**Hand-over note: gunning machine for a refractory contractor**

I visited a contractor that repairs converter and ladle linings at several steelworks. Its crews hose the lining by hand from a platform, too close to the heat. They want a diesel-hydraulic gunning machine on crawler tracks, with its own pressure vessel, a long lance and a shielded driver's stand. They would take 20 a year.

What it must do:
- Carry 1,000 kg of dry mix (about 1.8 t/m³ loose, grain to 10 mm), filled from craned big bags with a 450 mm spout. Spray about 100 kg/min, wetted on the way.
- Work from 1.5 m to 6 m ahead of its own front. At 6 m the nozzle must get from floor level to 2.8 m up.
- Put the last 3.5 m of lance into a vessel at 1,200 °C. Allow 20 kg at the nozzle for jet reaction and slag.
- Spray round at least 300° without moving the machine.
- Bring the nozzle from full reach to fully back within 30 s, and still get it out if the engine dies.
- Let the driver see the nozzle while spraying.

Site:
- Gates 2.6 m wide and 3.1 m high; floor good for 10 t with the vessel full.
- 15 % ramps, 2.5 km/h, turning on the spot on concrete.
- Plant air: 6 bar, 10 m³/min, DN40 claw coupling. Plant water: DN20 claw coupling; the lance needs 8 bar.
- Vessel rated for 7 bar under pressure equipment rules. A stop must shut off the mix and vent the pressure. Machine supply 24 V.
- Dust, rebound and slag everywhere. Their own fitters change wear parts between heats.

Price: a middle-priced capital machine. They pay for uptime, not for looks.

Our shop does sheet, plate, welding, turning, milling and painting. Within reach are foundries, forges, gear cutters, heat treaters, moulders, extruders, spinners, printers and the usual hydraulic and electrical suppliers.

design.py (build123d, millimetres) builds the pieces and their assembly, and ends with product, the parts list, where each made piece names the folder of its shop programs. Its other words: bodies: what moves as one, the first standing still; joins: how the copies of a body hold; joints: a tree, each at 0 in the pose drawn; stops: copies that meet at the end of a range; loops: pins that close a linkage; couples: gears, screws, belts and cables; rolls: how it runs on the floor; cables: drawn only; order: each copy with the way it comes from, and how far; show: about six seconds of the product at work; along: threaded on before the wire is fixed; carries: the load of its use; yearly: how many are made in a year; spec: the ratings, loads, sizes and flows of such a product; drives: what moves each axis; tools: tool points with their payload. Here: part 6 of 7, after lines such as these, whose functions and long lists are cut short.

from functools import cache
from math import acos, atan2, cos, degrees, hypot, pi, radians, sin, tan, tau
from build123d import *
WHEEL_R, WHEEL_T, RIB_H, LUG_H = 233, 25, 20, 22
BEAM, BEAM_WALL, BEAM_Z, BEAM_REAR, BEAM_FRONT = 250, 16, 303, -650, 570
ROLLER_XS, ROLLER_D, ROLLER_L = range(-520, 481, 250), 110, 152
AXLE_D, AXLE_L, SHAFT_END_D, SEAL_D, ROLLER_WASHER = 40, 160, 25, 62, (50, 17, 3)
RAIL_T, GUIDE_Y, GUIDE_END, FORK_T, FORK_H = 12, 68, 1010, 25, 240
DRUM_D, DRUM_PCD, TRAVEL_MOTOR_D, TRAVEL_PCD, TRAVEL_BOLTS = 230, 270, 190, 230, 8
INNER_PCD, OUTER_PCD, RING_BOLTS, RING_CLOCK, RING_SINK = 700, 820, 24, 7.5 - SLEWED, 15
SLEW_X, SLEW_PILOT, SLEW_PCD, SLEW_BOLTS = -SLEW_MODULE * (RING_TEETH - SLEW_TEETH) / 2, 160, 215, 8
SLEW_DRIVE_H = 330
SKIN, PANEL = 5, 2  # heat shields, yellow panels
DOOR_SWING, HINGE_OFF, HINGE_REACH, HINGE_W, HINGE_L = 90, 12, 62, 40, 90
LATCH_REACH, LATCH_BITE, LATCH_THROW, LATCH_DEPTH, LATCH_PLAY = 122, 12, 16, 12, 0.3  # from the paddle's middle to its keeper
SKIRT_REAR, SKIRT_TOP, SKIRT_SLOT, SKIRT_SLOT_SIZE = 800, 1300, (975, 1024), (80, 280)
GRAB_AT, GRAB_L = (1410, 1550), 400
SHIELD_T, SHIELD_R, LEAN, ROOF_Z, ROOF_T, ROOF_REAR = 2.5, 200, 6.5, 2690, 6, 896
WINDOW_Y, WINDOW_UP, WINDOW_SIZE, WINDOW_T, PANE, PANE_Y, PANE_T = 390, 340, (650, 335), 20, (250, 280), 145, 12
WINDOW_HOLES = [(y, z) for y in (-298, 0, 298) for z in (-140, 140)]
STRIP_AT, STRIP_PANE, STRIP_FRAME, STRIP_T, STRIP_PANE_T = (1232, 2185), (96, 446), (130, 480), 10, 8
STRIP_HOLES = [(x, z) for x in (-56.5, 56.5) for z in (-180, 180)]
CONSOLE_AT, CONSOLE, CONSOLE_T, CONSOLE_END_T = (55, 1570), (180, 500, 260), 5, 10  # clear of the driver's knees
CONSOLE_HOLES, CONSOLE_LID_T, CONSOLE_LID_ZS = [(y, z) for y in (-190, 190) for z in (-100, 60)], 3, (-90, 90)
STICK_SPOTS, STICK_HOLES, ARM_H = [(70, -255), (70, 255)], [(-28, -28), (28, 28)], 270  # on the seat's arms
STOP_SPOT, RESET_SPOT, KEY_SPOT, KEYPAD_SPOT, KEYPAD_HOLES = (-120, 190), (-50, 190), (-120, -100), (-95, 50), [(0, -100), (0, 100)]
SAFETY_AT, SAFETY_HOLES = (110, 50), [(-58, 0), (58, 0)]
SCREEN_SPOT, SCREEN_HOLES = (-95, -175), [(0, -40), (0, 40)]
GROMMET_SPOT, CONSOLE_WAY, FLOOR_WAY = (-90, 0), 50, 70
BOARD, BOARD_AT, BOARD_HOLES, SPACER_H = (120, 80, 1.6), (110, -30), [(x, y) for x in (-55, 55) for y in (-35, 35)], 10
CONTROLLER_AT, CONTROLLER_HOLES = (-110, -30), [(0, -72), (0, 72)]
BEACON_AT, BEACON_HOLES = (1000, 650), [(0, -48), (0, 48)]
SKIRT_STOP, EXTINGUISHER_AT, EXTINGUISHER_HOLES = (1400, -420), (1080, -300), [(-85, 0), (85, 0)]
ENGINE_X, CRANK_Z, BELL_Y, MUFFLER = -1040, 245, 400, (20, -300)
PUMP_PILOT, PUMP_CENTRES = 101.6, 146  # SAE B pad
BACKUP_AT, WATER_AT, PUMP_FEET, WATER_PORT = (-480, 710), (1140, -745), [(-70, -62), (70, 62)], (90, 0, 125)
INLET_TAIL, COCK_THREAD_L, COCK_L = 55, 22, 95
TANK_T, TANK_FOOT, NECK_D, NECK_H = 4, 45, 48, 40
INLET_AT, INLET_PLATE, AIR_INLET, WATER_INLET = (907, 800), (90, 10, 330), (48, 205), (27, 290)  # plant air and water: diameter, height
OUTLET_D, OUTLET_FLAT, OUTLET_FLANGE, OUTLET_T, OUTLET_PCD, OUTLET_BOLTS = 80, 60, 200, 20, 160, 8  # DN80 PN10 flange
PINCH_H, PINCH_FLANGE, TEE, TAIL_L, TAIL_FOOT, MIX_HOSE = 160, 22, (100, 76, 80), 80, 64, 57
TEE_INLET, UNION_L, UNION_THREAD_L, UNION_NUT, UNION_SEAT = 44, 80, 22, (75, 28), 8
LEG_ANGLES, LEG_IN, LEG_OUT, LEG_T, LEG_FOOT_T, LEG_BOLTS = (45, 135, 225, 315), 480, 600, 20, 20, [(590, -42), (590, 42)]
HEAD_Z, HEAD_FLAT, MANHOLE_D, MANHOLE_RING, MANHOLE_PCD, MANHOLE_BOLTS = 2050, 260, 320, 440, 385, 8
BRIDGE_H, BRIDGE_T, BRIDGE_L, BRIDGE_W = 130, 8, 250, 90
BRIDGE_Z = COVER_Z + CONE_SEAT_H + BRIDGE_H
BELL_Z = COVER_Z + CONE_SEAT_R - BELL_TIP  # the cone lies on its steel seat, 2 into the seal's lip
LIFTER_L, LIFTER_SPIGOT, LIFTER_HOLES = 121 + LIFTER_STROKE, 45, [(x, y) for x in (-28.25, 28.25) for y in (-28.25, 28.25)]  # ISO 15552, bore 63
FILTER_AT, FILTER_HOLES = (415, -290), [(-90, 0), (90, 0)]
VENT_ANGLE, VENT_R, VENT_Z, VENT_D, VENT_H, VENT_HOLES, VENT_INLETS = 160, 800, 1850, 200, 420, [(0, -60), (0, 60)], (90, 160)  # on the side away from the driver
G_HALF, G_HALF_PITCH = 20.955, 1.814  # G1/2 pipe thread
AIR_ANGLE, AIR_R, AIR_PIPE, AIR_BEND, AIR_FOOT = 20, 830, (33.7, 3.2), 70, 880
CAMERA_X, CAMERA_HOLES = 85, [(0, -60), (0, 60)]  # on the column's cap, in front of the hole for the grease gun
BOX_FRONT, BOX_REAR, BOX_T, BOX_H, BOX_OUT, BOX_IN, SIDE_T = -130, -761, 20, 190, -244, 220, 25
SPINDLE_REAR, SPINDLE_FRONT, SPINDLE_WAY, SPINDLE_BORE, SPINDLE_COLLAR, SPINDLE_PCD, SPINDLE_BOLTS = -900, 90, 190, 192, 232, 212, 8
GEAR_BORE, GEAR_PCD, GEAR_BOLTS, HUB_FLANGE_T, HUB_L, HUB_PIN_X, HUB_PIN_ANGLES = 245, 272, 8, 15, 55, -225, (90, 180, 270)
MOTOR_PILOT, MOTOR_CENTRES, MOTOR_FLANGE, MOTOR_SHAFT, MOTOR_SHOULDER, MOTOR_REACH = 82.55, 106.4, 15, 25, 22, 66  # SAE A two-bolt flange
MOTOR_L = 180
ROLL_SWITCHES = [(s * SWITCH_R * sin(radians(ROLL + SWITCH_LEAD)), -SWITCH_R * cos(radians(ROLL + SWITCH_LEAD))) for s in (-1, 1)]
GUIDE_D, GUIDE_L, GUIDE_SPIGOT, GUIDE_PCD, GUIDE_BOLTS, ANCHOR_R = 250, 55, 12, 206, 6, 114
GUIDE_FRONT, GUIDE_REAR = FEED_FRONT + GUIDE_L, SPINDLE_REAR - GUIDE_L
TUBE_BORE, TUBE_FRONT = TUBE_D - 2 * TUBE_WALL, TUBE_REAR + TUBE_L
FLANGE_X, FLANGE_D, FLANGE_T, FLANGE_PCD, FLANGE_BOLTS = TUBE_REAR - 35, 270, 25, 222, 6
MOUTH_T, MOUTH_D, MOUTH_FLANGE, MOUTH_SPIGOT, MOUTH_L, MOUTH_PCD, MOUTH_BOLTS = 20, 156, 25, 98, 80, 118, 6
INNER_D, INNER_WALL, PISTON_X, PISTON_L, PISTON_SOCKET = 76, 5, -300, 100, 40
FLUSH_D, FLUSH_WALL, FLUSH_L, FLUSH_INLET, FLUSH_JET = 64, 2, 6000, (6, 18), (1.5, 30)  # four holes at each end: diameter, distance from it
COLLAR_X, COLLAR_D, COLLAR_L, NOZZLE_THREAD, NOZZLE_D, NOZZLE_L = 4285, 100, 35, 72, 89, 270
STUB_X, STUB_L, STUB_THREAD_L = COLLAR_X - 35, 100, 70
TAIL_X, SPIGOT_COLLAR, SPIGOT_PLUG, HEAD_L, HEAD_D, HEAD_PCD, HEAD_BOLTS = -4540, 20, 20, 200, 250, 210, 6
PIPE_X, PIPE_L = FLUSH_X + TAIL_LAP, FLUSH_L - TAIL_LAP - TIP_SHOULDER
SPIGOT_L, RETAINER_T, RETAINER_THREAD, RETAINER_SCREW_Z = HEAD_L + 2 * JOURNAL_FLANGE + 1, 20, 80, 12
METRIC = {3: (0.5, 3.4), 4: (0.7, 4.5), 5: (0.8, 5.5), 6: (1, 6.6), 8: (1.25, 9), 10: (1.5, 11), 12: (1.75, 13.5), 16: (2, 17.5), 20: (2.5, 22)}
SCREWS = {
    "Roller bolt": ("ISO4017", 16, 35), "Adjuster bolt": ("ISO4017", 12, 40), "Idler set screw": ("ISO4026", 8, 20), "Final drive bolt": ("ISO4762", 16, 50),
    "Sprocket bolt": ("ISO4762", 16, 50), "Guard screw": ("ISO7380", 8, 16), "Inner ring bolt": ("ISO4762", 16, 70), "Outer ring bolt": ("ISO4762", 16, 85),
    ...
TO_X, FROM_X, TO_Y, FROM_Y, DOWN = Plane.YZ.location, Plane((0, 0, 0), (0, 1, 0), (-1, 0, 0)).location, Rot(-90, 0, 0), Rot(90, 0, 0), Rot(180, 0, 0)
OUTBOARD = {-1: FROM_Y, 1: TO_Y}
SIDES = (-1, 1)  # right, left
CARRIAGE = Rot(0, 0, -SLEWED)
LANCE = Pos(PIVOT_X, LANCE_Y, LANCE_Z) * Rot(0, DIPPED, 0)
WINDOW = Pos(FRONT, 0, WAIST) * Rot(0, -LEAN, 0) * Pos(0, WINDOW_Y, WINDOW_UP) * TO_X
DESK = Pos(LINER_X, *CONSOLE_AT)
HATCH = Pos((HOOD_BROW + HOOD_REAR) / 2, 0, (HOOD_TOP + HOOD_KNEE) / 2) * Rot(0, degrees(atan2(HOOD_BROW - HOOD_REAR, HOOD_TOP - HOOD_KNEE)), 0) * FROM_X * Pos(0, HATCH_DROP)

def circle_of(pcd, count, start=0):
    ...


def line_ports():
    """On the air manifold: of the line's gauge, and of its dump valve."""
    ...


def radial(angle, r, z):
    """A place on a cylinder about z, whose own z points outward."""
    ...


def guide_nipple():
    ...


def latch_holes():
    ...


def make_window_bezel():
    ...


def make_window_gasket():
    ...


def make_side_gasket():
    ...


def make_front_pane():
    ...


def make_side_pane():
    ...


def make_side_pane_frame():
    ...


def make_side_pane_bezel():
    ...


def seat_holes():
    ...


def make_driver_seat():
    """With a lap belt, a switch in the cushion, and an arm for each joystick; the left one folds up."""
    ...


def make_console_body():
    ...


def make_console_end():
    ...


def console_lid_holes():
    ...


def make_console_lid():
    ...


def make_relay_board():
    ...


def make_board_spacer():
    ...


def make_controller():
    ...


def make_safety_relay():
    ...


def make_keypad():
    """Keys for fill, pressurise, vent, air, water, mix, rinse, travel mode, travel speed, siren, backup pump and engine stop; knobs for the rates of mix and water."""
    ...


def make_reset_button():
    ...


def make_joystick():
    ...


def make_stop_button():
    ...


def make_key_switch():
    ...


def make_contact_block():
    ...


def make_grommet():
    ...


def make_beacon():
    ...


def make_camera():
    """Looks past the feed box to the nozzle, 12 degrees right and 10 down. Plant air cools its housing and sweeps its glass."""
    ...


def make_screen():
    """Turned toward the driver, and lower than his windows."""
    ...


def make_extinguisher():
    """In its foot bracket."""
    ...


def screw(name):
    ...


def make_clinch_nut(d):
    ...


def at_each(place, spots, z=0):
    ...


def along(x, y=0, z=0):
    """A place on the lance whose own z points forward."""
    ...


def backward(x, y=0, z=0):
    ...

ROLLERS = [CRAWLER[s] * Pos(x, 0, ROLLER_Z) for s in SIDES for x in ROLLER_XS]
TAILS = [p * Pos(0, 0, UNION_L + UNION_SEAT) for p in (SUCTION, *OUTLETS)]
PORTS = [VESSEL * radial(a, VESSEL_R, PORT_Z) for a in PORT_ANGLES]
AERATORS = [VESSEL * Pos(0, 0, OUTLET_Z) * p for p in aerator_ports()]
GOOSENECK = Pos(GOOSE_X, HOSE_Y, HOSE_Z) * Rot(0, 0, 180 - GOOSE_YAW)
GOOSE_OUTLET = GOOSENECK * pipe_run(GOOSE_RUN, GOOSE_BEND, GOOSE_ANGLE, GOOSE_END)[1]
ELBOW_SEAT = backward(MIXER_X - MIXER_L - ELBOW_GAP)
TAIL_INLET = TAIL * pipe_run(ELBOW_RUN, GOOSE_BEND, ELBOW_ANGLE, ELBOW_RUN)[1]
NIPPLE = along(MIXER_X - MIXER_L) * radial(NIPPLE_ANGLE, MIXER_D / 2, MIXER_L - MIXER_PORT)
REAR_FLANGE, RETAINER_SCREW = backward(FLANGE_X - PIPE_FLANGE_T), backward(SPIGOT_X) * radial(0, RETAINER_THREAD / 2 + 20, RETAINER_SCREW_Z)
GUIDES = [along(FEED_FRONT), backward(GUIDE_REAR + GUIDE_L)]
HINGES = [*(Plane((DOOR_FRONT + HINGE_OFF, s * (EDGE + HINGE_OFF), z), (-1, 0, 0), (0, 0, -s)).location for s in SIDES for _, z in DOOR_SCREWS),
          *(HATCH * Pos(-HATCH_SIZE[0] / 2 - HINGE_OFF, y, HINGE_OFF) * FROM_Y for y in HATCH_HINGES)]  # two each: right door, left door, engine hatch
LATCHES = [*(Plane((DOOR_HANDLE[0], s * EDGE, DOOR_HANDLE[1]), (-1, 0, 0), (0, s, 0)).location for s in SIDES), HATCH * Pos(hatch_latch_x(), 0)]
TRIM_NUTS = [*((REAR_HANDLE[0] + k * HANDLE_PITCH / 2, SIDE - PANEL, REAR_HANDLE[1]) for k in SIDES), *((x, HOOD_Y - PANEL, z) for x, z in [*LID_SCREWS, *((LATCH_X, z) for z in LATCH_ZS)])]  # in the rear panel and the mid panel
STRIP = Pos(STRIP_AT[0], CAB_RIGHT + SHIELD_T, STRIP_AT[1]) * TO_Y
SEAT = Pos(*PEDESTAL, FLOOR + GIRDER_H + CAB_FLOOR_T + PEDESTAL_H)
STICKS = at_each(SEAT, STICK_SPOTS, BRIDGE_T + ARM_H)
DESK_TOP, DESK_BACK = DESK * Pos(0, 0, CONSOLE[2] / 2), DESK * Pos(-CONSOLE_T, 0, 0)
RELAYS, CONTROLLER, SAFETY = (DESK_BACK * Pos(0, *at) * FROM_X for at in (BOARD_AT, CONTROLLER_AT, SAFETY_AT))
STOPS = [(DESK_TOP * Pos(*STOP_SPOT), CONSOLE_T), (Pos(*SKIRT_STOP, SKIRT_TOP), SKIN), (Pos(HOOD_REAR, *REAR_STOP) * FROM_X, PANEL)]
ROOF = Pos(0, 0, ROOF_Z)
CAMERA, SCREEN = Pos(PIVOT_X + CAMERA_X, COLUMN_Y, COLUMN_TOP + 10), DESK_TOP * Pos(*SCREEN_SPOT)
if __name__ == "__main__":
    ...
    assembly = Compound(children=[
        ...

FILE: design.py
        *[WINDOW * Pos(s * PANE_Y, 0, (WINDOW_T - PANE_T) / 2) * make_window_gasket() for s in SIDES],  # Window gasket
        *[WINDOW * Pos(s * PANE_Y, 0, WINDOW_T - PANE_T) * make_front_pane() for s in SIDES],  # Front pane
        WINDOW * Pos(0, 0, WINDOW_T) * make_window_bezel(),  # Window bezel-1
        *[p * screw("Window screw") for p in at_each(WINDOW, WINDOW_HOLES, WINDOW_T + SHIELD_T)],  # Window screw
        STRIP * make_side_pane_frame(),  # Side pane frame-1
        STRIP * Pos(0, 0, (STRIP_T - STRIP_PANE_T) / 2) * make_side_gasket(),  # Side gasket-1
        STRIP * Pos(0, 0, STRIP_T - STRIP_PANE_T) * make_side_pane(),  # Side pane-1
        STRIP * Pos(0, 0, STRIP_T) * make_side_pane_bezel(),  # Side pane bezel-1
        *[p * screw("Side pane screw") for p in at_each(STRIP, STRIP_HOLES, STRIP_T + SHIELD_T)],  # Side pane screw
        ROOF * Pos(*BEACON_AT) * make_beacon(),  # Beacon-1

        Pos(*EXTINGUISHER_AT, SKIRT_TOP) * make_extinguisher(),  # Extinguisher-1
        *[p * screw("Extinguisher bolt") for p in at_each(Pos(*EXTINGUISHER_AT), EXTINGUISHER_HOLES, SKIRT_TOP + 6)],  # Extinguisher bolt
        *[p * DOWN * make_clinch_nut(6) for p in at_each(Pos(*EXTINGUISHER_AT), EXTINGUISHER_HOLES, SKIRT_TOP - SKIN)],  # Extinguisher nut
        CAMERA * make_camera(),  # Camera-1
        *[p * screw("Sensor screw") for p in at_each(CAMERA, CAMERA_HOLES, 6)],  # Sensor screw
        # driver's stand
        SEAT * Pos(0, 0, BRIDGE_T) * make_driver_seat(),  # Driver seat-1
        *[p * DOWN * screw("Seat screw") for p in at_each(SEAT, seat_holes())],  # Seat screw
        DESK * make_console_body(),  # Console body-1
        *[DESK * Pos(0, s * (CONSOLE[1] - CONSOLE_END_T - 6) / 2) * make_console_end() for s in SIDES],  # Console end
        *[DESK_BACK * Pos(0, y, z) * FROM_X * screw("Console screw") for y, z in CONSOLE_HOLES],  # Console screw
        DESK * Pos(-CONSOLE[0], 0) * FROM_X * make_console_lid(),  # Console lid-1
        *[DESK * Pos(-CONSOLE[0] - CONSOLE_LID_T, y, z) * FROM_X * screw("Console lid screw") for y, z in console_lid_holes()],  # Console lid screw
        *[p * make_board_spacer() for p in at_each(RELAYS, BOARD_HOLES)],  # Board spacer
        RELAYS * Pos(0, 0, SPACER_H) * make_relay_board(),  # Relay board-1
        *[p * screw("Board screw") for p in at_each(RELAYS, BOARD_HOLES, SPACER_H + BOARD[2])],  # Board screw
        CONTROLLER * make_controller(),  # Controller-1
        SAFETY * make_safety_relay(),  # Safety relay-1
        DESK_TOP * Pos(*KEYPAD_SPOT) * make_keypad(),  # Keypad-1
        SCREEN * make_screen(),  # Screen-1
        *[p * make_joystick() for p in STICKS],  # Joystick
        *[p * screw("Fitting screw") for p in [*at_each(CONTROLLER, CONTROLLER_HOLES, 5), *(q for stick in STICKS for q in at_each(stick, STICK_HOLES, 5)), *at_each(ROOF * Pos(*BEACON_AT), BEACON_HOLES, 5)]],  # Fitting screw
        *[p * screw("Fitting screw") for p in at_each(SAFETY, SAFETY_HOLES, 5) + at_each(DESK_TOP * Pos(*KEYPAD_SPOT), KEYPAD_HOLES, 5) + at_each(SCREEN, SCREEN_HOLES, 5)],  # Fitting screw
        *[p * make_stop_button() for p, _ in STOPS],  # Stop button
        *[p * Pos(0, 0, -t) * make_contact_block() for p, t in STOPS],  # Contact block
        DESK_TOP * Pos(*KEY_SPOT) * make_key_switch(),  # Key switch-1
        DESK_TOP * Pos(*RESET_SPOT) * make_reset_button(),  # Reset button-1
        *[p * make_contact_block() for p in at_each(DESK_TOP, (KEY_SPOT, RESET_SPOT), -CONSOLE_T)],  # Key contacts
        DESK * Pos(*GROMMET_SPOT, -CONSOLE[2] / 2) * make_grommet(),  # Grommet-1
    ])

# ---------------------------------------------------------------- pieces

SILVER, YELLOW, BLACK, GREY, BARE = "#b4b9bf paint", "#fcc400 paint", "#1d1e20 paint", "#6c7075 paint", "steel"
S355, S235, DC01, INOX, BRONZE = "structural steel S355", "mild steel S235", "steel DC01", "stainless steel 304", "phosphor bronze"
MADE = {
    (S355, SILVER): ["Track beam", "Beam cap", "Beam flange", "Idler guide", "Fork tie", "Drive guard", "Deck plate", "Right girder", "Left girder", "Cross girder", "Column cheek", "Column web", "Column cap",
                     "Trunnion sleeve", "Ram lug", "Vessel bottom", "Vessel shell", "Vessel head", "Vessel leg", "Vessel foot", "Outlet flange", "Tee flange", "Outlet tee", "Union nipple", "Manhole ring", "Manhole cover",
                     "Cone seat", "Cone bridge", "Weld socket", "Box front", "Box rear", "Box side", "Box rib", "Box tie", "Cover bracket", "Front housing", "Rear housing", "Trunnion", "Trunnion cap", "Spindle sleeve",
                     "Feed box rear", "Feed box front", "Feed box tie", "Feed shelf", "Roll stop", "Tail tube", "Lance flange", "Mouth ring", "Swivel head", "Swivel stay", "Ring pad", "Bend foot"],
    (S355, BLACK): ["Ring seat", "Cross web", "Long web", "Belly plate", "Roller rail", "Track skid", "Motor plate", "Motor rib", "Yoke arm", "Yoke plate"],
    (S355, GREY): ["Tail disc", "Elbow flange"],
    (S355, BARE): ["Outer tube", "Roll spindle", "Gear hub", "Swivel retainer", "Pipe flange", "Pipe spider"],
    (S235, SILVER): ["Rear rim", "Side rim", "Side pillar", "Skirt post", "Cab post", "Slot channel", "Cab liner", "Cab floor", "Seat pedestal", "Seat plate", "Hopper ring", "Lid post", "Hopper lid", "Lid rim",
                     "Vessel band", "Vent shelf", "Air pipe", "Hose shelf", "Hose post", "Gooseneck", "Exhaust stack", "Stack stay", "Drive cover", "Feed cover", "Bay top", "Front skirt", "Skirt top", "Cab base", "Waist plate",
                     "Cab shield", "Cab roof", "Lifting lug", "Window frame", "Window bezel", "Side pane frame", "Side pane bezel", "Gear guard", "Inlet plate", "Cab apron", "Footrest", "Filling funnel"],
    (S235, YELLOW): ["Side rib", "Door bulkhead", "Hatch keeper"],
    (S235, BLACK): ["Oil tank hood", "Oil tank side", "Oil tank floor", "Fuel tank hood", "Fuel tank side", "Fuel tank floor", "Filler neck", "Return ring"],
    (S235, GREY): ["Tail drum", "Tail elbow", "Console body", "Console end", "Console lid"],
    (S235, "zinc steel"): ["End washer", "Filling cone"],
    (DC01, YELLOW): ["Right rear panel", "Left rear panel", "Right mid panel", "Left mid panel", "Right bay lid", "Left bay lid", "Hood shell", "Hood side", "Hood baffle", "Service door", "Door inset", "Engine hatch"],
    ("cast iron", YELLOW): ["Counterweight"],
    ("steel C45", BLACK): ["Sprocket"],
    ("steel C45", BARE): ["Roll gear", "Sheave block"],
    ("hardened shaft steel", "blackened steel"): ["Axle"],
    ("alloy steel 42CrMo4", BARE): ["Rack", "Roll pinion", "Feed pinion", "Cylinder pin"],
    ("wear steel 450 HB", BARE): ["Feed pipe", "Pipe tip", "Pipe tail"],
    ("felt", "grey felt"): ["Guide wiper"],
    ("stainless steel 430", "stainless steel"): ["Inner tube", "Tube key", "Stop ring", "Nozzle stub"],
    (INOX, "stainless steel"): ["Nozzle collar", "Nozzle", "Swivel spigot", "Mixing body", "Guide scraper", "Flush pipe"],
    (BRONZE, "bronze"): ["Journal bush", "Inner slide", "Slide bush", "Rope sheave"],
    (BRONZE, SILVER): ["Lance guide", "Rear guide", "Mouth collar"],
    ("brass C360", "brass"): ["Water ring"],
    ("rubber NR", "black rubber"): ["Cone seal", "Elbow gasket"],
    ("silicone", "black rubber"): ["Window gasket", "Side gasket"],
    ("FR4", "green"): ["Relay board"],
}
pieces = {name: {"folder": name.lower().replace(" ", "_"), "material": material, "finish": finish} for (material, finish), names in MADE.items() for name in names}


def thread(d, length, *places, male=False, pitch=None):
    """Threads along -z of each place."""
    return [{"male": male, "d": d, "pitch": pitch or METRIC[d][0], "from": spot(p), "to": spot(p * Pos(0, 0, -length))} for p in places]


def spot(place):
    return [round(v, 3) + 0.0 for v in place.position]


def way(place):
    return [round(v, 6) + 0.0 for v in Plane(place).z_dir]


def unit(name, kg, finish, *threads, material="steel"):
    return {"bought": name, "grams": 1000 * kg, "finish": finish, "material": material, **({"threads": sum(threads, [])} if threads else {})}


def g_port(place):
    return thread(G_HALF, 18, place, pitch=G_HALF_PITCH)


TRAVEL = "travel drive, two-speed axial piston motor with brake and planetary gearbox 48:1, 6.5 kN m"
SLEWING_RING, SLEW_DRIVE = "four-point slewing ring 864 x 760, internal gear module 6, 104 teeth", "slew drive, piston motor with brake and planetary gearbox 20:1, pinion module 6, 18 teeth"
SWIVEL, LIFTER, TILT_CYLINDER = "hydraulic centre swivel, 6 ways", "pneumatic cylinder ISO 15552, 63 x 80", "hydraulic cylinder 80/45 x 255 with clevises and load-holding valve"
ORBITAL, ROLL_BEARING = "orbital hydraulic motor 160 cm3 with brake, SAE A flange, 360 N m at 160 bar", "sealed deep-groove ball bearing 61844"
TRACK_ROLLER, TRACK_IDLER = "track roller 110 x 152, hardened, oil-filled, with face seals", "front idler 466, hardened, oil-filled, with face seals"
DOOR_HINGE, DOOR_LATCH = "weld-on cranked hinge 90 x 8, with a stop and a hold-open detent at 90 degrees", "paddle slam latch with spring bolt"
G_STEM = thread(G_HALF, 16, Pos(), male=True, pitch=G_HALF_PITCH)
UNION_THREAD = thread(TAIL_FOOT, UNION_NUT[1] - UNION_SEAT, Pos(0, 0, -UNION_SEAT), pitch=2)
pieces |= {
    "Track": unit("rubber track 400 x 72.5 x 72", 277, "black rubber", material="rubber NR"),
    "Track adjuster": unit("track adjuster, grease cylinder with recoil spring, 45 kN", 28, BLACK),
    "Track roller": unit(TRACK_ROLLER, 6, BLACK),
    "Roller shaft": unit(TRACK_ROLLER, 1.6, BARE, thread(16, 34, *(p * Pos(0, 0, AXLE_L / 2 + RAIL_T - 0.5) for p in (Pos(), DOWN)))),
    "Roller washer": unit("washer ISO 7093, 17 x 50 x 3", 0.04, "zinc steel"),
    "Idler disc": unit(TRACK_IDLER, 31, BLACK),
    "Idler hub": unit(TRACK_IDLER, 0.8, BARE),
    "Final drive case": unit(TRAVEL, 42, BLACK, thread(16, 29, *at_each(Pos(), circle_of(TRAVEL_PCD, TRAVEL_BOLTS), 29 - BEAM / 2))),
    "Final drive hub": unit(TRAVEL, 46, BLACK, thread(16, 25, *at_each(Pos(), circle_of(DRUM_PCD, TRAVEL_BOLTS), -WHEEL_T / 2))),
    "Slewing ring inner": unit(SLEWING_RING, 78, BLACK),
    "Slewing ring outer": unit(SLEWING_RING, 62, BLACK),
    "Centre swivel body": unit(SWIVEL, 18, BLACK),
    "Centre swivel stem": unit(SWIVEL, 15, BARE),
    "Slew drive case": unit(SLEW_DRIVE, 50, GREY, g_port(Pos(0, 0, SLEW_DRIVE_H))),
    "Slew drive pinion": unit(SLEW_DRIVE, 8, BARE),
    "Encoder": unit("absolute multi-turn magnetic encoder, G1/2, CAN, 24 V 1 W", 0.2, "stainless steel", G_STEM, material="stainless steel"),
    "Switch nut": unit("lock nut M18 x 1", 0.008, "nickel", thread(18, 4, Pos(0, 0, 4), pitch=1), material="brass"),
    "Proximity switch": unit("inductive proximity switch M18, 24 V 0.2 W", 0.08, "nickel", thread(18, 55, Pos(0, 0, 55), male=True, pitch=1), material="brass"),
    "Engine": unit("diesel engine 36.8 kW at 2400 rpm with fan, silencer, exhaust bellows, 24 V starter, 55 A alternator, and senders of coolant temperature and oil pressure", 285, GREY, thread(12, 22, *(Pos(s * PUMP_CENTRES / 2, BELL_Y, CRANK_Z) * TO_Y for s in SIDES))),
    "Main pump": unit("load-sensing piston pump 45 cm3, 250 bar, SAE B, with power limiter and pilot gear pump", 30, BLACK),
    "Cooler": unit("radiator and oil cooler pack with fan shroud, 35 kW", 36, BLACK, material="aluminium"),
    "Valve bank": unit("proportional valve bank, 7 sections with pressure limiters, unloading valve, speed-change valve and oil temperature sender, 250 bar, coils 24 V 18 W", 40, GREY),
    "Battery": unit("lead-acid battery 12 V 80 Ah in its tray", 22, "black plastic", material="PP"),
    "Battery switch": unit("battery isolator 24 V 250 A, lockable, with 20 A fuse", 0.3, "red plastic", material="PA6"),
    "Start relay": unit("sealed start relay 24 V 70 A with 40 A fuse, coil 3 W", 0.15, "black plastic", material="PA6"),
    "Return filter": unit("tank-top return filter, 120 L/min, with its flange seal", 1.3, "aluminium", material="aluminium"),
    "Dip pipe": unit("tank pickup G1/2 with a dip pipe 12 x 390", 0.3, "brass", G_STEM, material="brass"),
    "Air inlet": unit("steel claw coupling DN40 with G1 1/2 nipple, to weld in", 1.2, "zinc steel", thread(AIR_INLET[0], COCK_THREAD_L, Pos(0, 0, -INLET_TAIL) * DOWN, male=True, pitch=2.309)),
    "Air cock": unit("lockable, self-venting ball valve G1 1/2 with hose tail", 1.9, "brass", thread(AIR_INLET[0], COCK_THREAD_L, Pos(0, 0, COCK_THREAD_L), pitch=2.309), material="brass"),
    "Water inlet": unit("steel claw coupling DN20 with hose tail, to weld in", 0.5, "zinc steel"),
    "Hose tail": unit("hose tail 57 with swivel nut M64 x 2 and seal", 1, "zinc steel", UNION_THREAD),
    "Small hose tail": unit("hose tail 38 with swivel nut M64 x 2 and seal", 1, "zinc steel", UNION_THREAD),
    "Ferrule": unit("crimp ferrule for hose 57 x 76", 0.45, "zinc steel"),
    "Small ferrule": unit("crimp ferrule for hose 38 x 52", 0.3, "zinc steel"),
    "Bonded seal": unit("bonded sealing washer 12.7 x 19 x 1.5", 0.002, "zinc steel"),
    "Vent valve": unit("ball valve G1/2 for abrasive dust, ceramic-lined, with lever and hose tail", 0.9, "stainless steel", G_STEM, material="stainless steel"),
    "Dump valve": unit("pinch valve G1/2 for abrasive dust with hose tail, normally open, shut by pilot air through its solenoid 24 V 8 W", 0.7, GREY, G_STEM, material="aluminium"),
    "Vent filter": unit("blow-down silencer with dust cartridge and bin, 900 m3/h", 11, SILVER, thread(8, 16, *(p * DOWN for p in at_each(Pos(), VENT_HOLES)))),
    "Aerator": unit("aerating nozzle G1/2 with rubber check lip", 0.12, "stainless steel", G_STEM, material="stainless steel"),
    "Water valve": unit("solenoid valve G1/2 for water with flow switch, normally closed, 24 V 8 W", 0.6, "brass", G_STEM, material="brass"),
    "Eye bush": unit("wrapped PTFE-lined plain bush 25 x 28 x 25", 0.022, "zinc steel"),
    "Grease nipple": unit("grease nipple DIN 71412 A, M8", 0.005, "zinc steel", thread(8, 6, Pos(), male=True)),
    "Backup pump": unit("emergency hydraulic pump, motor 24 V 800 W with contactor and fuse", 12, BLACK),
    "Water pump": unit("piston water pump 20 L/min at 8 bar with relief valve and hydraulic motor", 11, GREY, g_port(Pos(WATER_PORT))),
    "Air manifold": unit("air manifold DN40 with separator, regulator, check valves, compression outlet, unswitched outlet for the camera and four solenoid valves 24 V 8 W, normally closed", 18, GREY, *map(g_port, line_ports()), material="aluminium"),
    "Filler cap": unit("filler cap with breather, M48 x 2", 0.15, "black plastic", thread(NECK_D, 18, Pos(), pitch=2), material="PA6"),
    "Pinch valve": unit("pinch valve DN80 PN10, short pattern, closed by spring, with positioner 24 V 2 W", 24, GREY, material="aluminium"),
    "Cone lifter barrel": unit(LIFTER, 1.6, "aluminium", thread(8, 16, *(p * DOWN for p in at_each(Pos(), LIFTER_HOLES))), material="aluminium"),
    "Cone lifter rod": unit(LIFTER, 0.9, "chrome", thread(12, 24, Pos(0, 0, BELL_Z - BRIDGE_Z) * DOWN)),
    "Dust filter": unit("hopper vent filter, 200 m3/h", 4, SILVER, thread(8, 16, *(p * DOWN for p in at_each(Pos(), FILTER_HOLES)))),
    "Pressure gauge": unit("pressure gauge 100, 0 to 10 bar, G1/2", 0.5, "stainless steel", G_STEM, material="stainless steel"),
    "Pressure sensor": unit("pressure transmitter 0 to 10 bar, G1/2, 24 V 0.5 W", 0.15, "stainless steel", G_STEM, material="stainless steel"),
    "Relief valve": unit("safety valve 7 bar, G1/2, with piped outlet", 0.6, "brass", G_STEM, material="brass"),
    "Hose coupling": unit("gunning hose coupling DN50 with weld socket", 3, GREY),
    "Booster coupling": unit("gunning hose coupling DN50 with air booster ring and weld socket", 3.2, GREY),
    "Brass coupling": unit("gunning hose coupling DN50, brass, with solder socket", 3.3, "brass", material="brass"),
    "Tilt cylinder barrel": unit(TILT_CYLINDER, 17, BLACK),
    "Tilt cylinder rod": unit(TILT_CYLINDER, 9, "chrome"),
    "Inclinometer": unit("inclinometer, CAN, 24 V 1 W", 0.15, "black plastic", material="PA6"),
    "Roll bearing outer": unit(ROLL_BEARING, 1.4, BARE),
    "Roll bearing inner": unit(ROLL_BEARING, 1.6, BARE),
    "Orbital motor case": unit(ORBITAL, 7, BLACK, g_port(Pos(0, 0, -MOTOR_L) * DOWN)),
    "Orbital motor shaft": unit(ORBITAL, 1, BARE, thread(8, 18, Pos(0, 0, MOTOR_REACH))),
    "Sheave pin": {"bought": "ISO2338 10x40"},
    "Block dowel": {"bought": "ISO2338 16x40"},
    "Feed box dowel": {"bought": "ISO2338 8x24"},
    "Rope terminal": unit("swaged stud terminal M8 for 5 mm wire rope", 0.03, "stainless steel", thread(8, 12, Pos(), male=True), material="stainless steel"),
    "Rope tensioner": unit("adjustable terminal M8 with lock nut for 5 mm wire rope, 20 of take-up", 0.05, "stainless steel", thread(8, 12, Pos(), male=True), material="stainless steel"),
    "Slide seal": unit("rod seal 64 x 74 x 4, FKM", 0.008, "black rubber", material="rubber FKM"),
    "Mix wiper": unit("wiper seal 57 x 67 x 4, polyurethane", 0.005, "black rubber", material="TPU"),
    "Water ring seal": {"bought": "ORING 85x3"},
    "Swivel seal": unit("rotary lip seal 75 x 85 x 4 for water, 10 bar, NBR", 0.007, "black rubber", material="rubber NBR"),
    "Water nipple": unit("long nipple G1/2 with check valve and hose elbow", 0.9, "brass", G_STEM, material="brass"),
    "Needle valve": unit("needle valve DN20 for water, with handwheel", 1.4, BLACK, material="brass"),
    "Flange nut": {"bought": "ISO4032 M16"},
    "Bend foot nut": {"bought": "ISO4032 M10"},
    "Earth nut": {"bought": "ISO4032 M10"},
    "Trim nut": {"bought": "CLINCH M4"},
    "Extinguisher nut": {"bought": "CLINCH M6"},
    "Insulation mat": unit("silicate wool mat, 24 thick", 1.3, "white", material="felt"),
    "Recessed handle": unit("recessed handle 130 x 98", 0.12, "black plastic", material="PA6"),
    "Hinge base": unit(DOOR_HINGE, 0.25, SILVER),
    "Hinge leaf": unit(DOOR_HINGE, 0.2, SILVER, thread(8, 6, Pos(HINGE_REACH, -HINGE_OFF, 0) * TO_Y)),
    "Door latch": unit(DOOR_LATCH, 0.35, BLACK, thread(4, 6, *at_each(Pos(), latch_holes()))),
    "Latch bolt": unit(DOOR_LATCH, 0.1, "zinc steel"),
    "Latch bezel": unit("bezel 130 x 98 for a paddle latch", 0.02, "black plastic", material="PA6"),
    "Grab handle": unit("tubular grab handle 400, M8", 0.6, BLACK, thread(8, 17, *(Pos(0, s * GRAB_L / 2, 0) * DOWN for s in SIDES))),
    "Draw latch": unit("rubber draw latch 140", 0.2, "black rubber"),
    "Front pane": unit("heat-resistant red filter glass 250 x 280 x 12", 1.9, "#a8352b glass", material="glass"),
    "Side pane": unit("heat-resistant red filter glass 96 x 446 x 8", 0.85, "#a8352b glass", material="glass"),
    "Beacon": unit("LED warning beacon with siren, 24 V 12 W", 0.4, "white plastic", material="PC"),
    "Extinguisher": unit("fire extinguisher 6 kg in its foot bracket", 10, "#b8231a paint"),
    "Camera": unit("camera 24 V 8 W with a lens of 90 by 58 degrees, in an air-cooled housing with air-swept glass", 4, "stainless steel", material="stainless steel"),
    "Screen": unit("7 inch monitor on its foot, with camera input, 24 V 10 W", 0.8, "black plastic", material="PA6"),
    "Driver seat": unit("driver's seat with slide 150, height adjuster 120, control arms, lap belt and seat switch", 27, "black plastic", thread(8, 16, *(p * DOWN for p in at_each(Pos(), seat_holes()))),
                        thread(5, 8, *(p for at in STICK_SPOTS for p in at_each(Pos(*at), STICK_HOLES, ARM_H))), material="PP"),
    "Board spacer": unit("hexagon spacer M3 x 10, male and female", 0.002, "brass", thread(3, CONSOLE_T, Pos(), male=True), thread(3, 7, Pos(0, 0, SPACER_H)), material="brass"),
    "Controller": unit("mobile controller, CAN, 24 V, 32 outputs of 2.5 A", 0.9, "black plastic", material="aluminium"),
    "Safety relay": unit("two-channel safety relay with monitored reset, 24 V 3 W, 3 contacts of 16 A", 0.25, "yellow plastic", material="PA6"),
    "Keypad": unit("CAN keypad with display, 12 keys and 2 knobs, 24 V 3 W", 0.5, "black plastic", material="PA6"),
    "Reset button": unit("push button head 22 mm for a contact block", 0.03, "blue plastic", thread(22, 18, Pos(), male=True, pitch=1), material="PA6"),
    "Joystick": unit("two-axis CAN joystick with thumb wheel, 24 V 1 W", 0.5, "black plastic", material="PA6"),
    "Stop button": unit("mushroom head 22 mm for a contact block, twist to release", 0.06, "#c8231a plastic", thread(22, 18, Pos(), male=True, pitch=1), material="PA6"),
    "Contact block": unit("emergency stop contact block, 2 break contacts, 24 V 6 A, with collar nut", 0.04, "black plastic", thread(22, 17, Pos(), pitch=1), material="PA6"),
    "Key switch": unit("key switch head 22 mm for a contact block: off, on, start", 0.07, "black plastic", thread(22, 18, Pos(), male=True, pitch=1), material="PA6"),
    "Key contacts": unit("contact block, 2 make contacts, 24 V 6 A, with collar nut", 0.04, "black plastic", thread(22, 17, Pos(), pitch=1), material="PA6"),
    "Floor grommet": unit("rubber grommet for a 70 hole", 0.014, "black rubber", material="rubber EPDM"),
    "Lid grommet": unit("rubber grommet for a 24 hole", 0.005, "black rubber", material="rubber EPDM"),
    "Grommet": unit("rubber grommet for a 50 hole", 0.008, "black rubber", material="rubber EPDM"),
    **{name: {"bought": f"{standard} M{d}x{length}", "finish": "blackened steel" if name in ("Cover screw", "Door lock screw", "Feed cover bolt") else "zinc steel"} for name, (standard, d, length) in SCREWS.items()},
}
pieces["Filler neck"]["threads"] = thread(NECK_D, 21, Pos(0, 0, NECK_H), male=True, pitch=2)
pieces["Union nipple"]["threads"] = thread(TAIL_FOOT, UNION_THREAD_L, Pos(0, 0, UNION_L), male=True, pitch=2)
pieces["Box front"]["threads"] = thread(18, BOX_T, *at_each(Pos(), ROLL_SWITCHES, BOX_T), pitch=1)
pieces["Nozzle stub"]["threads"] = thread(NOZZLE_THREAD, STUB_THREAD_L, Pos(0, 0, STUB_L), male=True, pitch=2)
pieces["Nozzle collar"]["threads"] = thread(NOZZLE_THREAD, COLLAR_L, DOWN, pitch=2)
pieces["Nozzle"]["threads"] = thread(NOZZLE_THREAD, 32, DOWN, pitch=2)
pieces["Swivel spigot"]["threads"] = thread(RETAINER_THREAD, RETAINER_T - 5, Pos(0, 0, -RETAINER_T) * DOWN, male=True, pitch=2)
pieces["Swivel retainer"]["threads"] = thread(RETAINER_THREAD, RETAINER_T, DOWN, pitch=2)

# ---------------------------------------------------------------- order of assembly

UP, BELOW, AHEAD, BEHIND, LEFT, RIGHT = [0, 0, 1], [0, 0, -1], [1, 0, 0], [-1, 0, 0], [0, 1, 0], [0, -1, 0]
BESIDE = {-1: RIGHT, 1: LEFT}
FORE, AFT, OUT = way(CARRIAGE * TO_X), way(CARRIAGE * FROM_X), {s: way(CARRIAGE * OUTBOARD[s]) for s in SIDES}  # of the tracks
NOSEWARD, TAILWARD, OVER, UNDER = way(along(0)), way(backward(0)), way(LANCE), way(LANCE * DOWN)  # of the lance
HAND = {-1: 1, 1: 2}  # the number of a copy on the right and on the left


def of(name, first=1, last=None):
    return [f"{name}-{k}" for k in range(first, (last or first) + 1)]


def sided(name, side, each=1):
    return of(name, (HAND[side] - 1) * each + 1, HAND[side] * each)


def put(copies, direction=None, travel=100):
    """copies: a list, or the name of a piece that has one copy, or a group's name after @."""
    copies = copies if isinstance(copies, list) else [copies] if copies[0] == "@" else of(copies)
    return {"put": copies, "from": direction, "travel": travel} if direction else {"put": copies}


def group(name, direction, travel, *steps):
    return [{"group": name, "steps": list(steps)}, put("@" + name, direction, travel)]


def moved(direction, distance):
    return [round(v * distance, 3) for v in direction]


def led(copies, *moves):
    """Put by several moves, each a direction and a distance, counted from its place outward."""
    return {"put": copies, "path": [moved(*move) for move in moves]}


def outward(angle):
    return way(radial(angle, 0, 0))


def hose_end(tail, ferrule_copy, place):
    """Crimped at the bench, then screwed on by its nut."""
    return group(tail.lower(), way(place), 40, put([tail]), put([ferrule_copy], way(place)))


def crawler(s):
    n, count, inboard = HAND[s], len(ROLLER_XS), OUT[-s]
    rollers = range((n - 1) * count + 1, n * count + 1)
    return [
        put(sided("Track beam", s), OUT[s]), put(sided("Beam cap", s), AFT), put(sided("Beam flange", s), FORE), put(sided("Idler guide", s, 2), FORE), put(sided("Fork tie", s, 2)[:1], BELOW, 50), put(sided("Fork tie", s, 2)[1:], UP),
        put(sided("Roller rail", s, 2), BELOW), put(sided("Track skid", s), UP), put(sided("Motor plate", s), inboard), put(sided("Motor rib", s, 2), inboard),
        *(put(of("Track roller", k) + of("Roller shaft", k), BELOW, 150) for k in rollers),
        *(put([f"{name}-{k + (HAND[side] - 1) * len(ROLLERS)}" for k in rollers], OUT[side], 50) for side in SIDES for name in ("Roller washer", "Roller bolt")),
        put(sided("Track adjuster", s), FORE, 900), put(sided("Adjuster bolt", s, 4), FORE, 50),
        *group(f"yoke {n}", FORE, 400, put(sided("Yoke plate", s)), put(sided("Yoke arm", s, 2), FORE)),
        put(sided("Idler hub", s) + sided("Idler disc", s), FORE, 400), put(sided("Axle", s), OUT[s], 200), put(sided("Idler set screw", s, 2), FORE, 40),
        put(sided("Final drive case", s) + sided("Final drive hub", s), OUT[s], 450), led(sided("Final drive bolt", s, TRAVEL_BOLTS), (inboard, 220), (AFT, 600)),
        put(sided("Sprocket", s), OUT[s], 200), put(sided("Sprocket bolt", s, TRAVEL_BOLTS), OUT[s], 60),
        put(sided("Drive guard", s), OUT[s]), put(sided("Guard screw", s, 2), OUT[s], 20),
        {"put": sided("Track", s), "in_place": "wound"}]  # levered over the wheels while the idler is slid back


def tank(name, across, number, *fittings):
    return group(name.lower(), UP, 1400, put(f"{name} hood"), put(f"{name} floor", across, 400), put(of(f"{name} side", 1), moved(across, -1)), put(of(f"{name} side", 2), across),
                 put(of("Filler neck", number) + of("Weld socket", number), UP), *fittings, put(of("Dip pipe", number), UP, 420), put(of("Filler cap", number), UP, 30))


def door(name, n, *steps):
    """Built up with its latch and hinges, and hooked in by the latch's bolt; the hinges are welded on with it in place."""
    out, inside = way(LATCHES[n - 1]), way(LATCHES[n - 1] * DOWN)
    steps = [*steps, put(of("Door latch", n) + of("Latch bolt", n), inside, 40), put(of("Latch bezel", n), out, 20), put(of("Latch screw", 2 * n - 1, 2 * n), out, 20),
             *(led(of("Hinge base", k) + of("Hinge leaf", k), (way(LATCHES[n - 1] * FROM_X), 100)) for k in (2 * n - 1, 2 * n)), put(of("Door screw", 2 * n - 1, 2 * n), out, 20)]
    return [{"group": name, "steps": steps}, led(["@" + name], (way(LATCHES[n - 1] * FROM_X), LATCH_BITE + 2), (out, 100))]


def panels(s):
    hand, out, inside = {-1: "Right", 1: "Left"}[s], BESIDE[s], BESIDE[-s]
    trim, nuts = sided("Trim screw", s, 2) + of("Trim screw", 4 * HAND[s] + 1, 4 * HAND[s] + 4), sided("Trim nut", s, len(TRIM_NUTS))
    return [*group(f"{hand.lower()} rear panel", out, 400, put(f"{hand} rear panel"), put(nuts[:2], inside, 10)),
            *group(f"{hand.lower()} mid panel", out, 400, put(f"{hand} mid panel"), put(nuts[2:], inside, 10)), put(f"{hand} bay lid", out, 600),
            put(sided("Bay top", s), out, 300), put(of("Panel screw", 23 + 2 * HAND[s], 24 + 2 * HAND[s]), UP, 20),
            *door(f"{hand.lower()} door", HAND[s], put(sided("Service door", s)), put(sided("Door inset", s), inside), put(sided("Door lock screw", s), out, 20), put(sided("Earth nut", s), inside, 20)),
            put(sided("Panel screw", s, 12) + of("Door screw", len(HINGES) + HAND[s]), out, 20), put(sided("Recessed handle", s) + sided("Draw latch", s), out, 40), put(trim, out, 15)]


CARRIAGE_STEPS = [
    put("Belly plate"), put(of("Cross web", 1, 2), UP), put(of("Long web", 1, 2), UP, 400), put("Ring seat", UP), *crawler(-1), *crawler(1),
    put(["Centre swivel body-1", "Centre swivel stem-1"], UP, 300), put(of("Swivel bolt", 1, 4), UP, 50),
    put(["Slewing ring inner-1", "Slewing ring outer-1"], UP, 200), put(of("Inner ring bolt", 1, RING_BOLTS), UP, 100)]
DECK_STEPS = [
    *group("deck", UP, 200, put("Deck plate"), put("Ring pad", BELOW), put(["Rear rim-1", *of("Side rim", 1, 2), "Right girder-1", "Left girder-1", "Ram lug-1"], UP), put(of("Column cheek", 1, 2), UP), put(of("Column web", 1, 2), UP, 1300),
           put(["Column cap-1", *of("Cross girder", 1, 2)], UP, 200), put("Trunnion sleeve", RIGHT, 350), put(of("Journal bush", 1), RIGHT), put(of("Journal bush", 2), LEFT),
           put("Grease nipple", UP, 130), put("Inlet plate", UP), put(["Air inlet-1", "Water inlet-1"], LEFT), put("Eye bush", LEFT, 40),
           put([*of("Side rib", 1, 8), *of("Door bulkhead", 1, 2), *of("Side pillar", 1, 2), *of("Skirt post", 1, 3), *of("Cab post", 1, 3)], UP, 200), put("Slot channel", UP),
           put("Cab floor", UP), put("Floor grommet", UP, 20), put("Cab liner", BEHIND), put(["Seat pedestal-1", "Footrest-1"], UP), put("Seat plate", UP)),
    put(of("Outer ring bolt", 1, RING_BOLTS), BELOW, 100), put("Swivel stay", RIGHT), put(of("Swivel stay bolt", 1, 2), UP, 40),
    put(["Slew drive case-1", "Slew drive pinion-1"], UP, 200), put(of("Slew drive bolt", 1, SLEW_BOLTS), UP, 50), put("Encoder", UP, 25),
    put("Counterweight", UP, 400), put(of("Counterweight bolt", 1, 4), BELOW, 70)]

CRADLE_STEPS = [
    *group("cradle", RIGHT, 450, put("Box side"), put(["Box front-1", "Box rear-1"], RIGHT), put(of("Box tie", 1, 2), RIGHT), put("Cover bracket", RIGHT), put("Roll stop", RIGHT), put("Front housing", NOSEWARD),
           put("Rear housing", TAILWARD), put("Trunnion", LEFT), put(of("Box rib", 1, 2), LEFT, 400), put(of("Eye bush", 2), LEFT, 40)),
    put("Trunnion cap", LEFT, 40), put(of("Trunnion bolt", 1, 3), LEFT, 45),
    led(["Tilt cylinder barrel-1", "Tilt cylinder rod-1"], (BEHIND, 480), (UP, 1400)),
    led(of("Cylinder pin", 1), (LEFT, 85), (UP, 200), (LEFT, 100), (UP, 1300)), put(of("Cylinder pin", 2), LEFT, 75), *(step for k in (3, 4) for step in (put(of("End washer", k), RIGHT, 20), led(of("End screw", k), (RIGHT, 25), (BEHIND, 450)))),
    put("Inclinometer", LEFT, 30), put(of("Sensor screw", 1, 2), LEFT, 30), led(of("Valve bank"), (UP, 680), (RIGHT, 400)), led(of("Unit bolt", 7, 10), (UP, 700), (RIGHT, 400)),
    put(["Orbital motor case-1", "Orbital motor shaft-1"], NOSEWARD), put(of("Motor screw", 1, 2) + of("Encoder", 2), NOSEWARD, 40), put("Roll pinion", TAILWARD, 60), put("End washer", TAILWARD, 20), put("End screw", TAILWARD, 30),
    *group("roll gear", OVER, 450, put("Gear hub"), put("Roll gear", NOSEWARD), put(of("Gear screw", 1, GEAR_BOLTS) + of("Roll stop screw"), TAILWARD, 45)),
    *group("spindle", NOSEWARD, 1100, put("Roll spindle"), put(["Roll bearing outer-1", "Roll bearing inner-1"], TAILWARD, 1000)),
    *(put(of("Hub pin", k + 1), way(along(0) * radial(a, 0, 0)), 30) for k, a in enumerate(HUB_PIN_ANGLES)),
    put(["Roll bearing outer-2", "Roll bearing inner-2"], TAILWARD, 150), put("Spindle sleeve", TAILWARD, 120), put(of("Proximity switch", 1, 2), NOSEWARD, 50),
    put(of("Switch nut", 1, 2), NOSEWARD, 45),
    *group("feed box", NOSEWARD, 100, put("Feed box rear"), put([*of("Feed box tie", 1, 4), "Feed shelf-1"], NOSEWARD), put(of("Feed box dowel", 1, 2), NOSEWARD, 30)), put(of("Spindle screw", 1, SPINDLE_BOLTS), NOSEWARD, 45),
    led(["Orbital motor case-2", "Orbital motor shaft-2"], (UNDER, 80), (NOSEWARD, 600)), led(of("Motor screw", 3, 4), (UNDER, 240), (RIGHT, 500)), put(of("Encoder", 3), UNDER, 25),
    put("Feed box front", NOSEWARD), put(of("Feed box bolt", 1, 4), NOSEWARD, 50),
    put("Lance guide", NOSEWARD), put("Guide wiper", NOSEWARD, 20), put("Guide scraper", NOSEWARD, 20), put(of("Guide screw", 1, GUIDE_BOLTS) + of("Rope tensioner", 1), NOSEWARD, 80),
    put("Rear guide", TAILWARD), put(of("Guide wiper", 2), TAILWARD, 20), put(of("Guide scraper", 2), TAILWARD, 20), put(of("Guide screw", GUIDE_BOLTS + 1, 2 * GUIDE_BOLTS) + of("Rope tensioner", 2), TAILWARD, 80),
    *(put(of("Grease nipple", k + 2), way(g * guide_nipple()), 20) for k, g in enumerate(GUIDES)), put("Gear guard", UNDER, 200), put(of("Gear guard screw", 1, 4), UNDER, 20)]
POWER_STEPS = [
    put(["Cooler-1", *of("Battery", 1, 2), "Backup pump-1", "Water pump-1", "Air manifold-1"], UP, 800), led(of("Engine"), (LEFT, 30), (UP, 800)),
    put(of("Unit bolt", 1, 6) + of("Unit bolt", 11, 20), UP, 35), put("Main pump", LEFT, 500), put(of("Pump bolt", 1, 2), LEFT, 45), put("Water valve", UP, 25),
    put("Start relay", UP), put(of("Relay screw", 1, 2), UP, 25), led(of("Air cock"), (RIGHT, 30), (UP, 250), (LEFT, 400)), put(of("Pressure gauge", 2), UP, 25), put(of("Dump valve", 2), LEFT, 25),
    put("Battery switch", AHEAD, 40), led(of("Isolator screw", 1, 2), (AHEAD, 100), (UP, 100), (RIGHT, 200)),
    *tank("Oil tank", BEHIND, 1, put("Return ring", UP), put("Union nipple", LEFT), *hose_end("Small hose tail-1", "Small ferrule-1", TAILS[0]), put("Return filter", UP, 260), put(of("Filter screw", 3, 4), UP, 30)),
    *tank("Fuel tank", LEFT, 2), put(of("Tank bolt", 1, 8), UP, 30)]
VESSEL_STEPS = [
    *group("vessel", UP, 2100, put("Vessel bottom"), put(of("Vessel leg", 1, 4), BELOW), put(of("Vessel foot", 1, 4) + of("Outlet flange", 1), BELOW), put("Vessel shell", UP), put("Vessel head", UP, 300),
           put("Manhole ring", UP, 300), put("Hopper ring", UP), put("Vessel band", UP, 250), put(of("Lid post", 1, 4), UP), put("Vent shelf", outward(VENT_ANGLE)), put("Air pipe", outward(AIR_ANGLE)),
           *(step for k, name in enumerate(("Pressure gauge", "Pressure sensor", "Relief valve", "Vent valve", "Dump valve")) for step in (put(of("Weld socket", 3 + k), way(PORTS[k])), put(name, way(PORTS[k]), 30))),
           *(put(of(name, first + k), way(port), 30) for k, port in enumerate(AERATORS) for name, first in (("Weld socket", 3 + len(PORTS)), ("Aerator", 1))),
           put("Hose shelf", RIGHT), put("Hose post", UP), put("Bend foot", UP), put("Vent filter", UP), put(of("Filter screw", 5, 6), BELOW, 25),
           *group("gooseneck", UP, 100, put("Gooseneck"), put(of("Bend foot", 2), BELOW), put("Booster coupling", way(GOOSENECK * FROM_X), 50), put("Brass coupling", way(GOOSE_OUTLET), 50)),
           put(of("Bend foot bolt", 1, 4), UP, 45), put(of("Bend foot nut", 1, 4), BELOW, 25),
           put("Pinch valve", BELOW), *(led(of("Outlet bolt", k + 1), (BELOW, 45), (outward(360 * (k + 0.5) / OUTLET_BOLTS), 800)) for k in range(OUTLET_BOLTS)),
           *group("outlet", BELOW, 100, put("Outlet tee"), put("Tee flange", UP), put(of("Union nipple", 2), LEFT), put(of("Union nipple", 3), RIGHT)),
           *(led(of("Outlet bolt", OUTLET_BOLTS + k + 1), (UP, 45), (outward(360 * (k + 0.5) / OUTLET_BOLTS), 120), (BELOW, 400)) for k in range(OUTLET_BOLTS)),
           *hose_end("Small hose tail-2", "Small ferrule-2", TAILS[1]), *hose_end("Hose tail-1", "Ferrule-1", TAILS[2])),
    *(led(of("Vessel foot bolt", 2 * k + 1, 2 * k + 2), (UP, 400), (outward(a), 250), (UP, 1800)) for k, a in enumerate(LEG_ANGLES)),
    *group("filling valve", UP, 700, put("Manhole cover"), put("Cone seat", UP), put("Cone bridge", UP), put(["Cone lifter barrel-1", "Cone lifter rod-1"], UP, 200), put(of("Lifter screw", 1, 4), BELOW, 30),
           put("Cone seal", BELOW), put("Filling cone", BELOW), put("Bonded seal", BELOW, 20), put("Cone bolt", BELOW, 35)), put(of("Manhole bolt", 1, MANHOLE_BOLTS), UP, 55), put("Filling funnel", UP, 500),
    *group("hopper lid", UP, 200, put("Lid rim"), put("Hopper lid", UP), put(of("Lid grommet", 1, 2), UP, 20), put("Dust filter", UP), put(of("Filter screw", 1, 2), BELOW, 25)), put(of("Hopper lid bolt", 1, 4), UP, 30)]
BODYWORK_STEPS = [
    *group("hood", UP, 800, put("Hood shell"), put("Hood baffle", RIGHT, 200), put(of("Hood side", 1), RIGHT), put(of("Hood side", 2), LEFT), put("Hatch keeper", way(HATCH * DOWN), 20),
           put(of("Stop button", 3), BEHIND, 30), put(of("Contact block", 3), AHEAD, 30)),
    *door("engine hatch", 3, put("Engine hatch")), *panels(-1), *panels(1),
    *group("exhaust", UP, 150, put("Exhaust stack"), put("Stack stay", LEFT)), put(of("Stack stay bolt", 1, 2), UP, 20),
    put(of("Insulation mat", 1, 2), AHEAD, 50),
    *group("console", BEHIND, 100, put("Console body"), put(of("Console end", 1, 2), BEHIND, 200), put("Grommet", BELOW, 10), put(of("Board spacer", 1, 4) + ["Controller-1", "Safety relay-1"], BEHIND, 200), put("Relay board", BEHIND, 200),
           put(of("Board screw", 1, 4) + of("Fitting screw", 1, 2) + of("Fitting screw", 9, 10), BEHIND, 15), put(["Keypad-1", "Screen-1", "Stop button-1", "Reset button-1", "Key switch-1"], UP, 60),
           put(of("Fitting screw", 11, 14), UP, 15), put(["Contact block-1", *of("Key contacts", 1, 2)], BELOW, 20)),
    led(of("Console screw", 1, 4), (BEHIND, 250), (UP, 1300)), put("Console lid", BEHIND, 50), put(of("Console lid screw", 1, 4), BEHIND, 20), put("Driver seat", UP), put(of("Seat screw", 1, 4), BELOW, 30),
    put(of("Joystick", 1, 2), UP, 60), put(of("Fitting screw", 3, 6), UP, 15),
    *group("skirt", AHEAD, 850, put("Front skirt"), put("Skirt top", UP), put(of("Stop button", 2), UP, 30), put(of("Contact block", 2) + of("Extinguisher nut", 1, 2), BELOW, 30)),
    put(of("Shield screw", 1, 6), RIGHT, 30), put(of("Shield screw", 7, 12), AHEAD, 30), put("Extinguisher", UP), put(of("Extinguisher bolt", 1, 2), UP, 20),
    put("Camera", UP), put(of("Sensor screw", 3, 4), UP, 30),
    *group("cab", AHEAD, 750, put("Cab base"), put("Cab apron", BELOW), put("Grab handle", LEFT), put(of("Handle screw", 1, 2), RIGHT, 30),
           put("Waist plate", UP), put("Cab shield", UP), put("Cab roof", BEHIND, 600), put(of("Lifting lug", 1, 2) + ["Beacon-1"], UP), put(of("Fitting screw", 7, 8), UP, 15),
           put("Window frame", way(WINDOW)), put(of("Window gasket", 1, 2), way(WINDOW)), put(of("Front pane", 1, 2), way(WINDOW)), put("Window bezel", way(WINDOW)), put(of("Window screw", 1, 6), way(WINDOW), 25),
           put("Side pane frame", LEFT), put("Side gasket", LEFT), put("Side pane", LEFT), put("Side pane bezel", LEFT), put(of("Side pane screw", 1, 4), LEFT, 20)),
    put(of("Shield screw", 13, 20), AHEAD, 30)]
INNER_STEPS = [  # the slide is brazed on after the weldment is annealed, with a nickel-bearing silver filler (Ag56CuInNi) that bears the water
    put("Inner tube"), put("Stop ring", NOSEWARD, 4000), put("Tube key", LEFT), put("Nozzle stub", NOSEWARD), put("Inner slide", TAILWARD), put(of("Rope terminal", 1), NOSEWARD, 20), put(of("Rope terminal", 2), TAILWARD, 20),
    put(of("Slide seal", 2), TAILWARD, 50), put("Slide seal", TAILWARD, 50)]
PIPE_STEPS = [  # its tip is led into the inner slide on the bench, in full view, and a split drift presses the bush home
    put("Feed pipe"), put("Pipe tip", NOSEWARD), put("Pipe tail", TAILWARD), put("Flush pipe", TAILWARD, FLUSH_L + 400), put("Slide bush", TAILWARD, 4700), put("Pipe spider", TAILWARD, 3100), put("Pipe flange", TAILWARD, 1100)]
LANCE_STEPS = [
    *group("outer tube", TAILWARD, TUBE_FRONT - GUIDE_REAR + 100, put("Outer tube"), put("Lance flange", TAILWARD), put("Mouth ring", NOSEWARD), put("Rack", LEFT)),
    *(led([copy], (OVER, 60), (LEFT, 120), (OVER, 400)) for copy in ("Feed pinion-1", "End washer-2", "End screw-2")),
    *group("telescope", TAILWARD, STUB_X + STUB_L - FLANGE_X + 100, *INNER_STEPS, *group("feed pipe", TAILWARD, PIPE_X + PIPE_L - PISTON_X + 150, *PIPE_STEPS)),
    *group("tail tube", TAILWARD, 1100, put("Swivel spigot"), put("Tail tube", NOSEWARD), put(of("Lance flange", 2), NOSEWARD), put(of("Slide seal", 3), NOSEWARD, 750)),
    *(led(of("Flange bolt", k + 1), (NOSEWARD, 90), (way(along(0) * radial(30 + 60 * k, 0, 0)), 100)) for k in range(FLANGE_BOLTS)), put(of("Flange nut", 1, FLANGE_BOLTS), TAILWARD, 30),
    *(step for k in (1, 2) for step in group(f"sheave {k}", LEFT, 100, put(of("Sheave block", k)), put(of("Rope sheave", k), LEFT), put(of("Sheave pin", k), OVER, 50), put(of("Pin set screw", k) + of("Block dowel", k), LEFT, 50))),
    put(of("Block screw", 1, 4), LEFT, 50),
    put("Mouth collar", NOSEWARD, 2300), put(of("Mouth screw", 1, MOUTH_BOLTS), NOSEWARD, 55), put("Nozzle collar", NOSEWARD), put("Nozzle", NOSEWARD, 50),
    *group("swivel head", TAILWARD, 330, put("Swivel head"), put(of("Journal bush", 3), NOSEWARD), put(of("Journal bush", 4), TAILWARD)), put("Swivel retainer", TAILWARD), put("Retainer screw", way(RETAINER_SCREW), 30),
    *group("tail drum", TAILWARD, 100, put("Tail disc"), put("Tail drum", TAILWARD), put("Needle valve", NOSEWARD), put(of("Needle valve screw", 1, 2), NOSEWARD, 20)),
    *group("mixer", TAILWARD, 250, put("Mixing body"), put("Swivel seal", NOSEWARD, 60),
           *group("water ring", TAILWARD, 100, put("Water ring"), put("Water ring seal", TAILWARD, 20), put("Mix wiper", NOSEWARD, 20))),
    put(of("Head bolt", 1, HEAD_BOLTS), TAILWARD, 55), put("Water nipple", way(NIPPLE), 170), put("Elbow gasket", TAILWARD),
    *group("elbow", TAILWARD, 100, put("Elbow flange"), put("Tail elbow", TAILWARD), put("Hose coupling", way(TAIL_INLET), 50)), *(led(of("Elbow bolt", k + 1), (TAILWARD, 85), (way(ELBOW_SEAT * radial(45 + 90 * k, 0, 0)), 300)) for k in range(4)),
    put("Feed cover", OVER, 450), put(of("Feed cover bolt", 1, 2), RIGHT, 35), put("Drive cover", RIGHT, 200), put(of("Cover screw", 1, 4), RIGHT, 25), put(of("Cover rear screw", 1, 2), TAILWARD, 25)]
order = CARRIAGE_STEPS + DECK_STEPS + POWER_STEPS + CRADLE_STEPS + VESSEL_STEPS + BODYWORK_STEPS + LANCE_STEPS


# ---------------------------------------------------------------- bodies and joins

def named(steps):
    """Every copy that these steps put."""
    return [copy for step in steps for copy in (named(step["steps"]) if "group" in step else step["put"]) if copy[0] != "@"]


def in_group(name, steps=order):
    return next(named(step["steps"]) for step in steps if step.get("group") == name)


SIDE_NAME = {-1: "right", 1: "left"}
DOORS = {"right door": "Door bulkhead-1", "left door": "Door bulkhead-2", "engine hatch": "Hatch keeper-1"}  # each with what its latch catches on
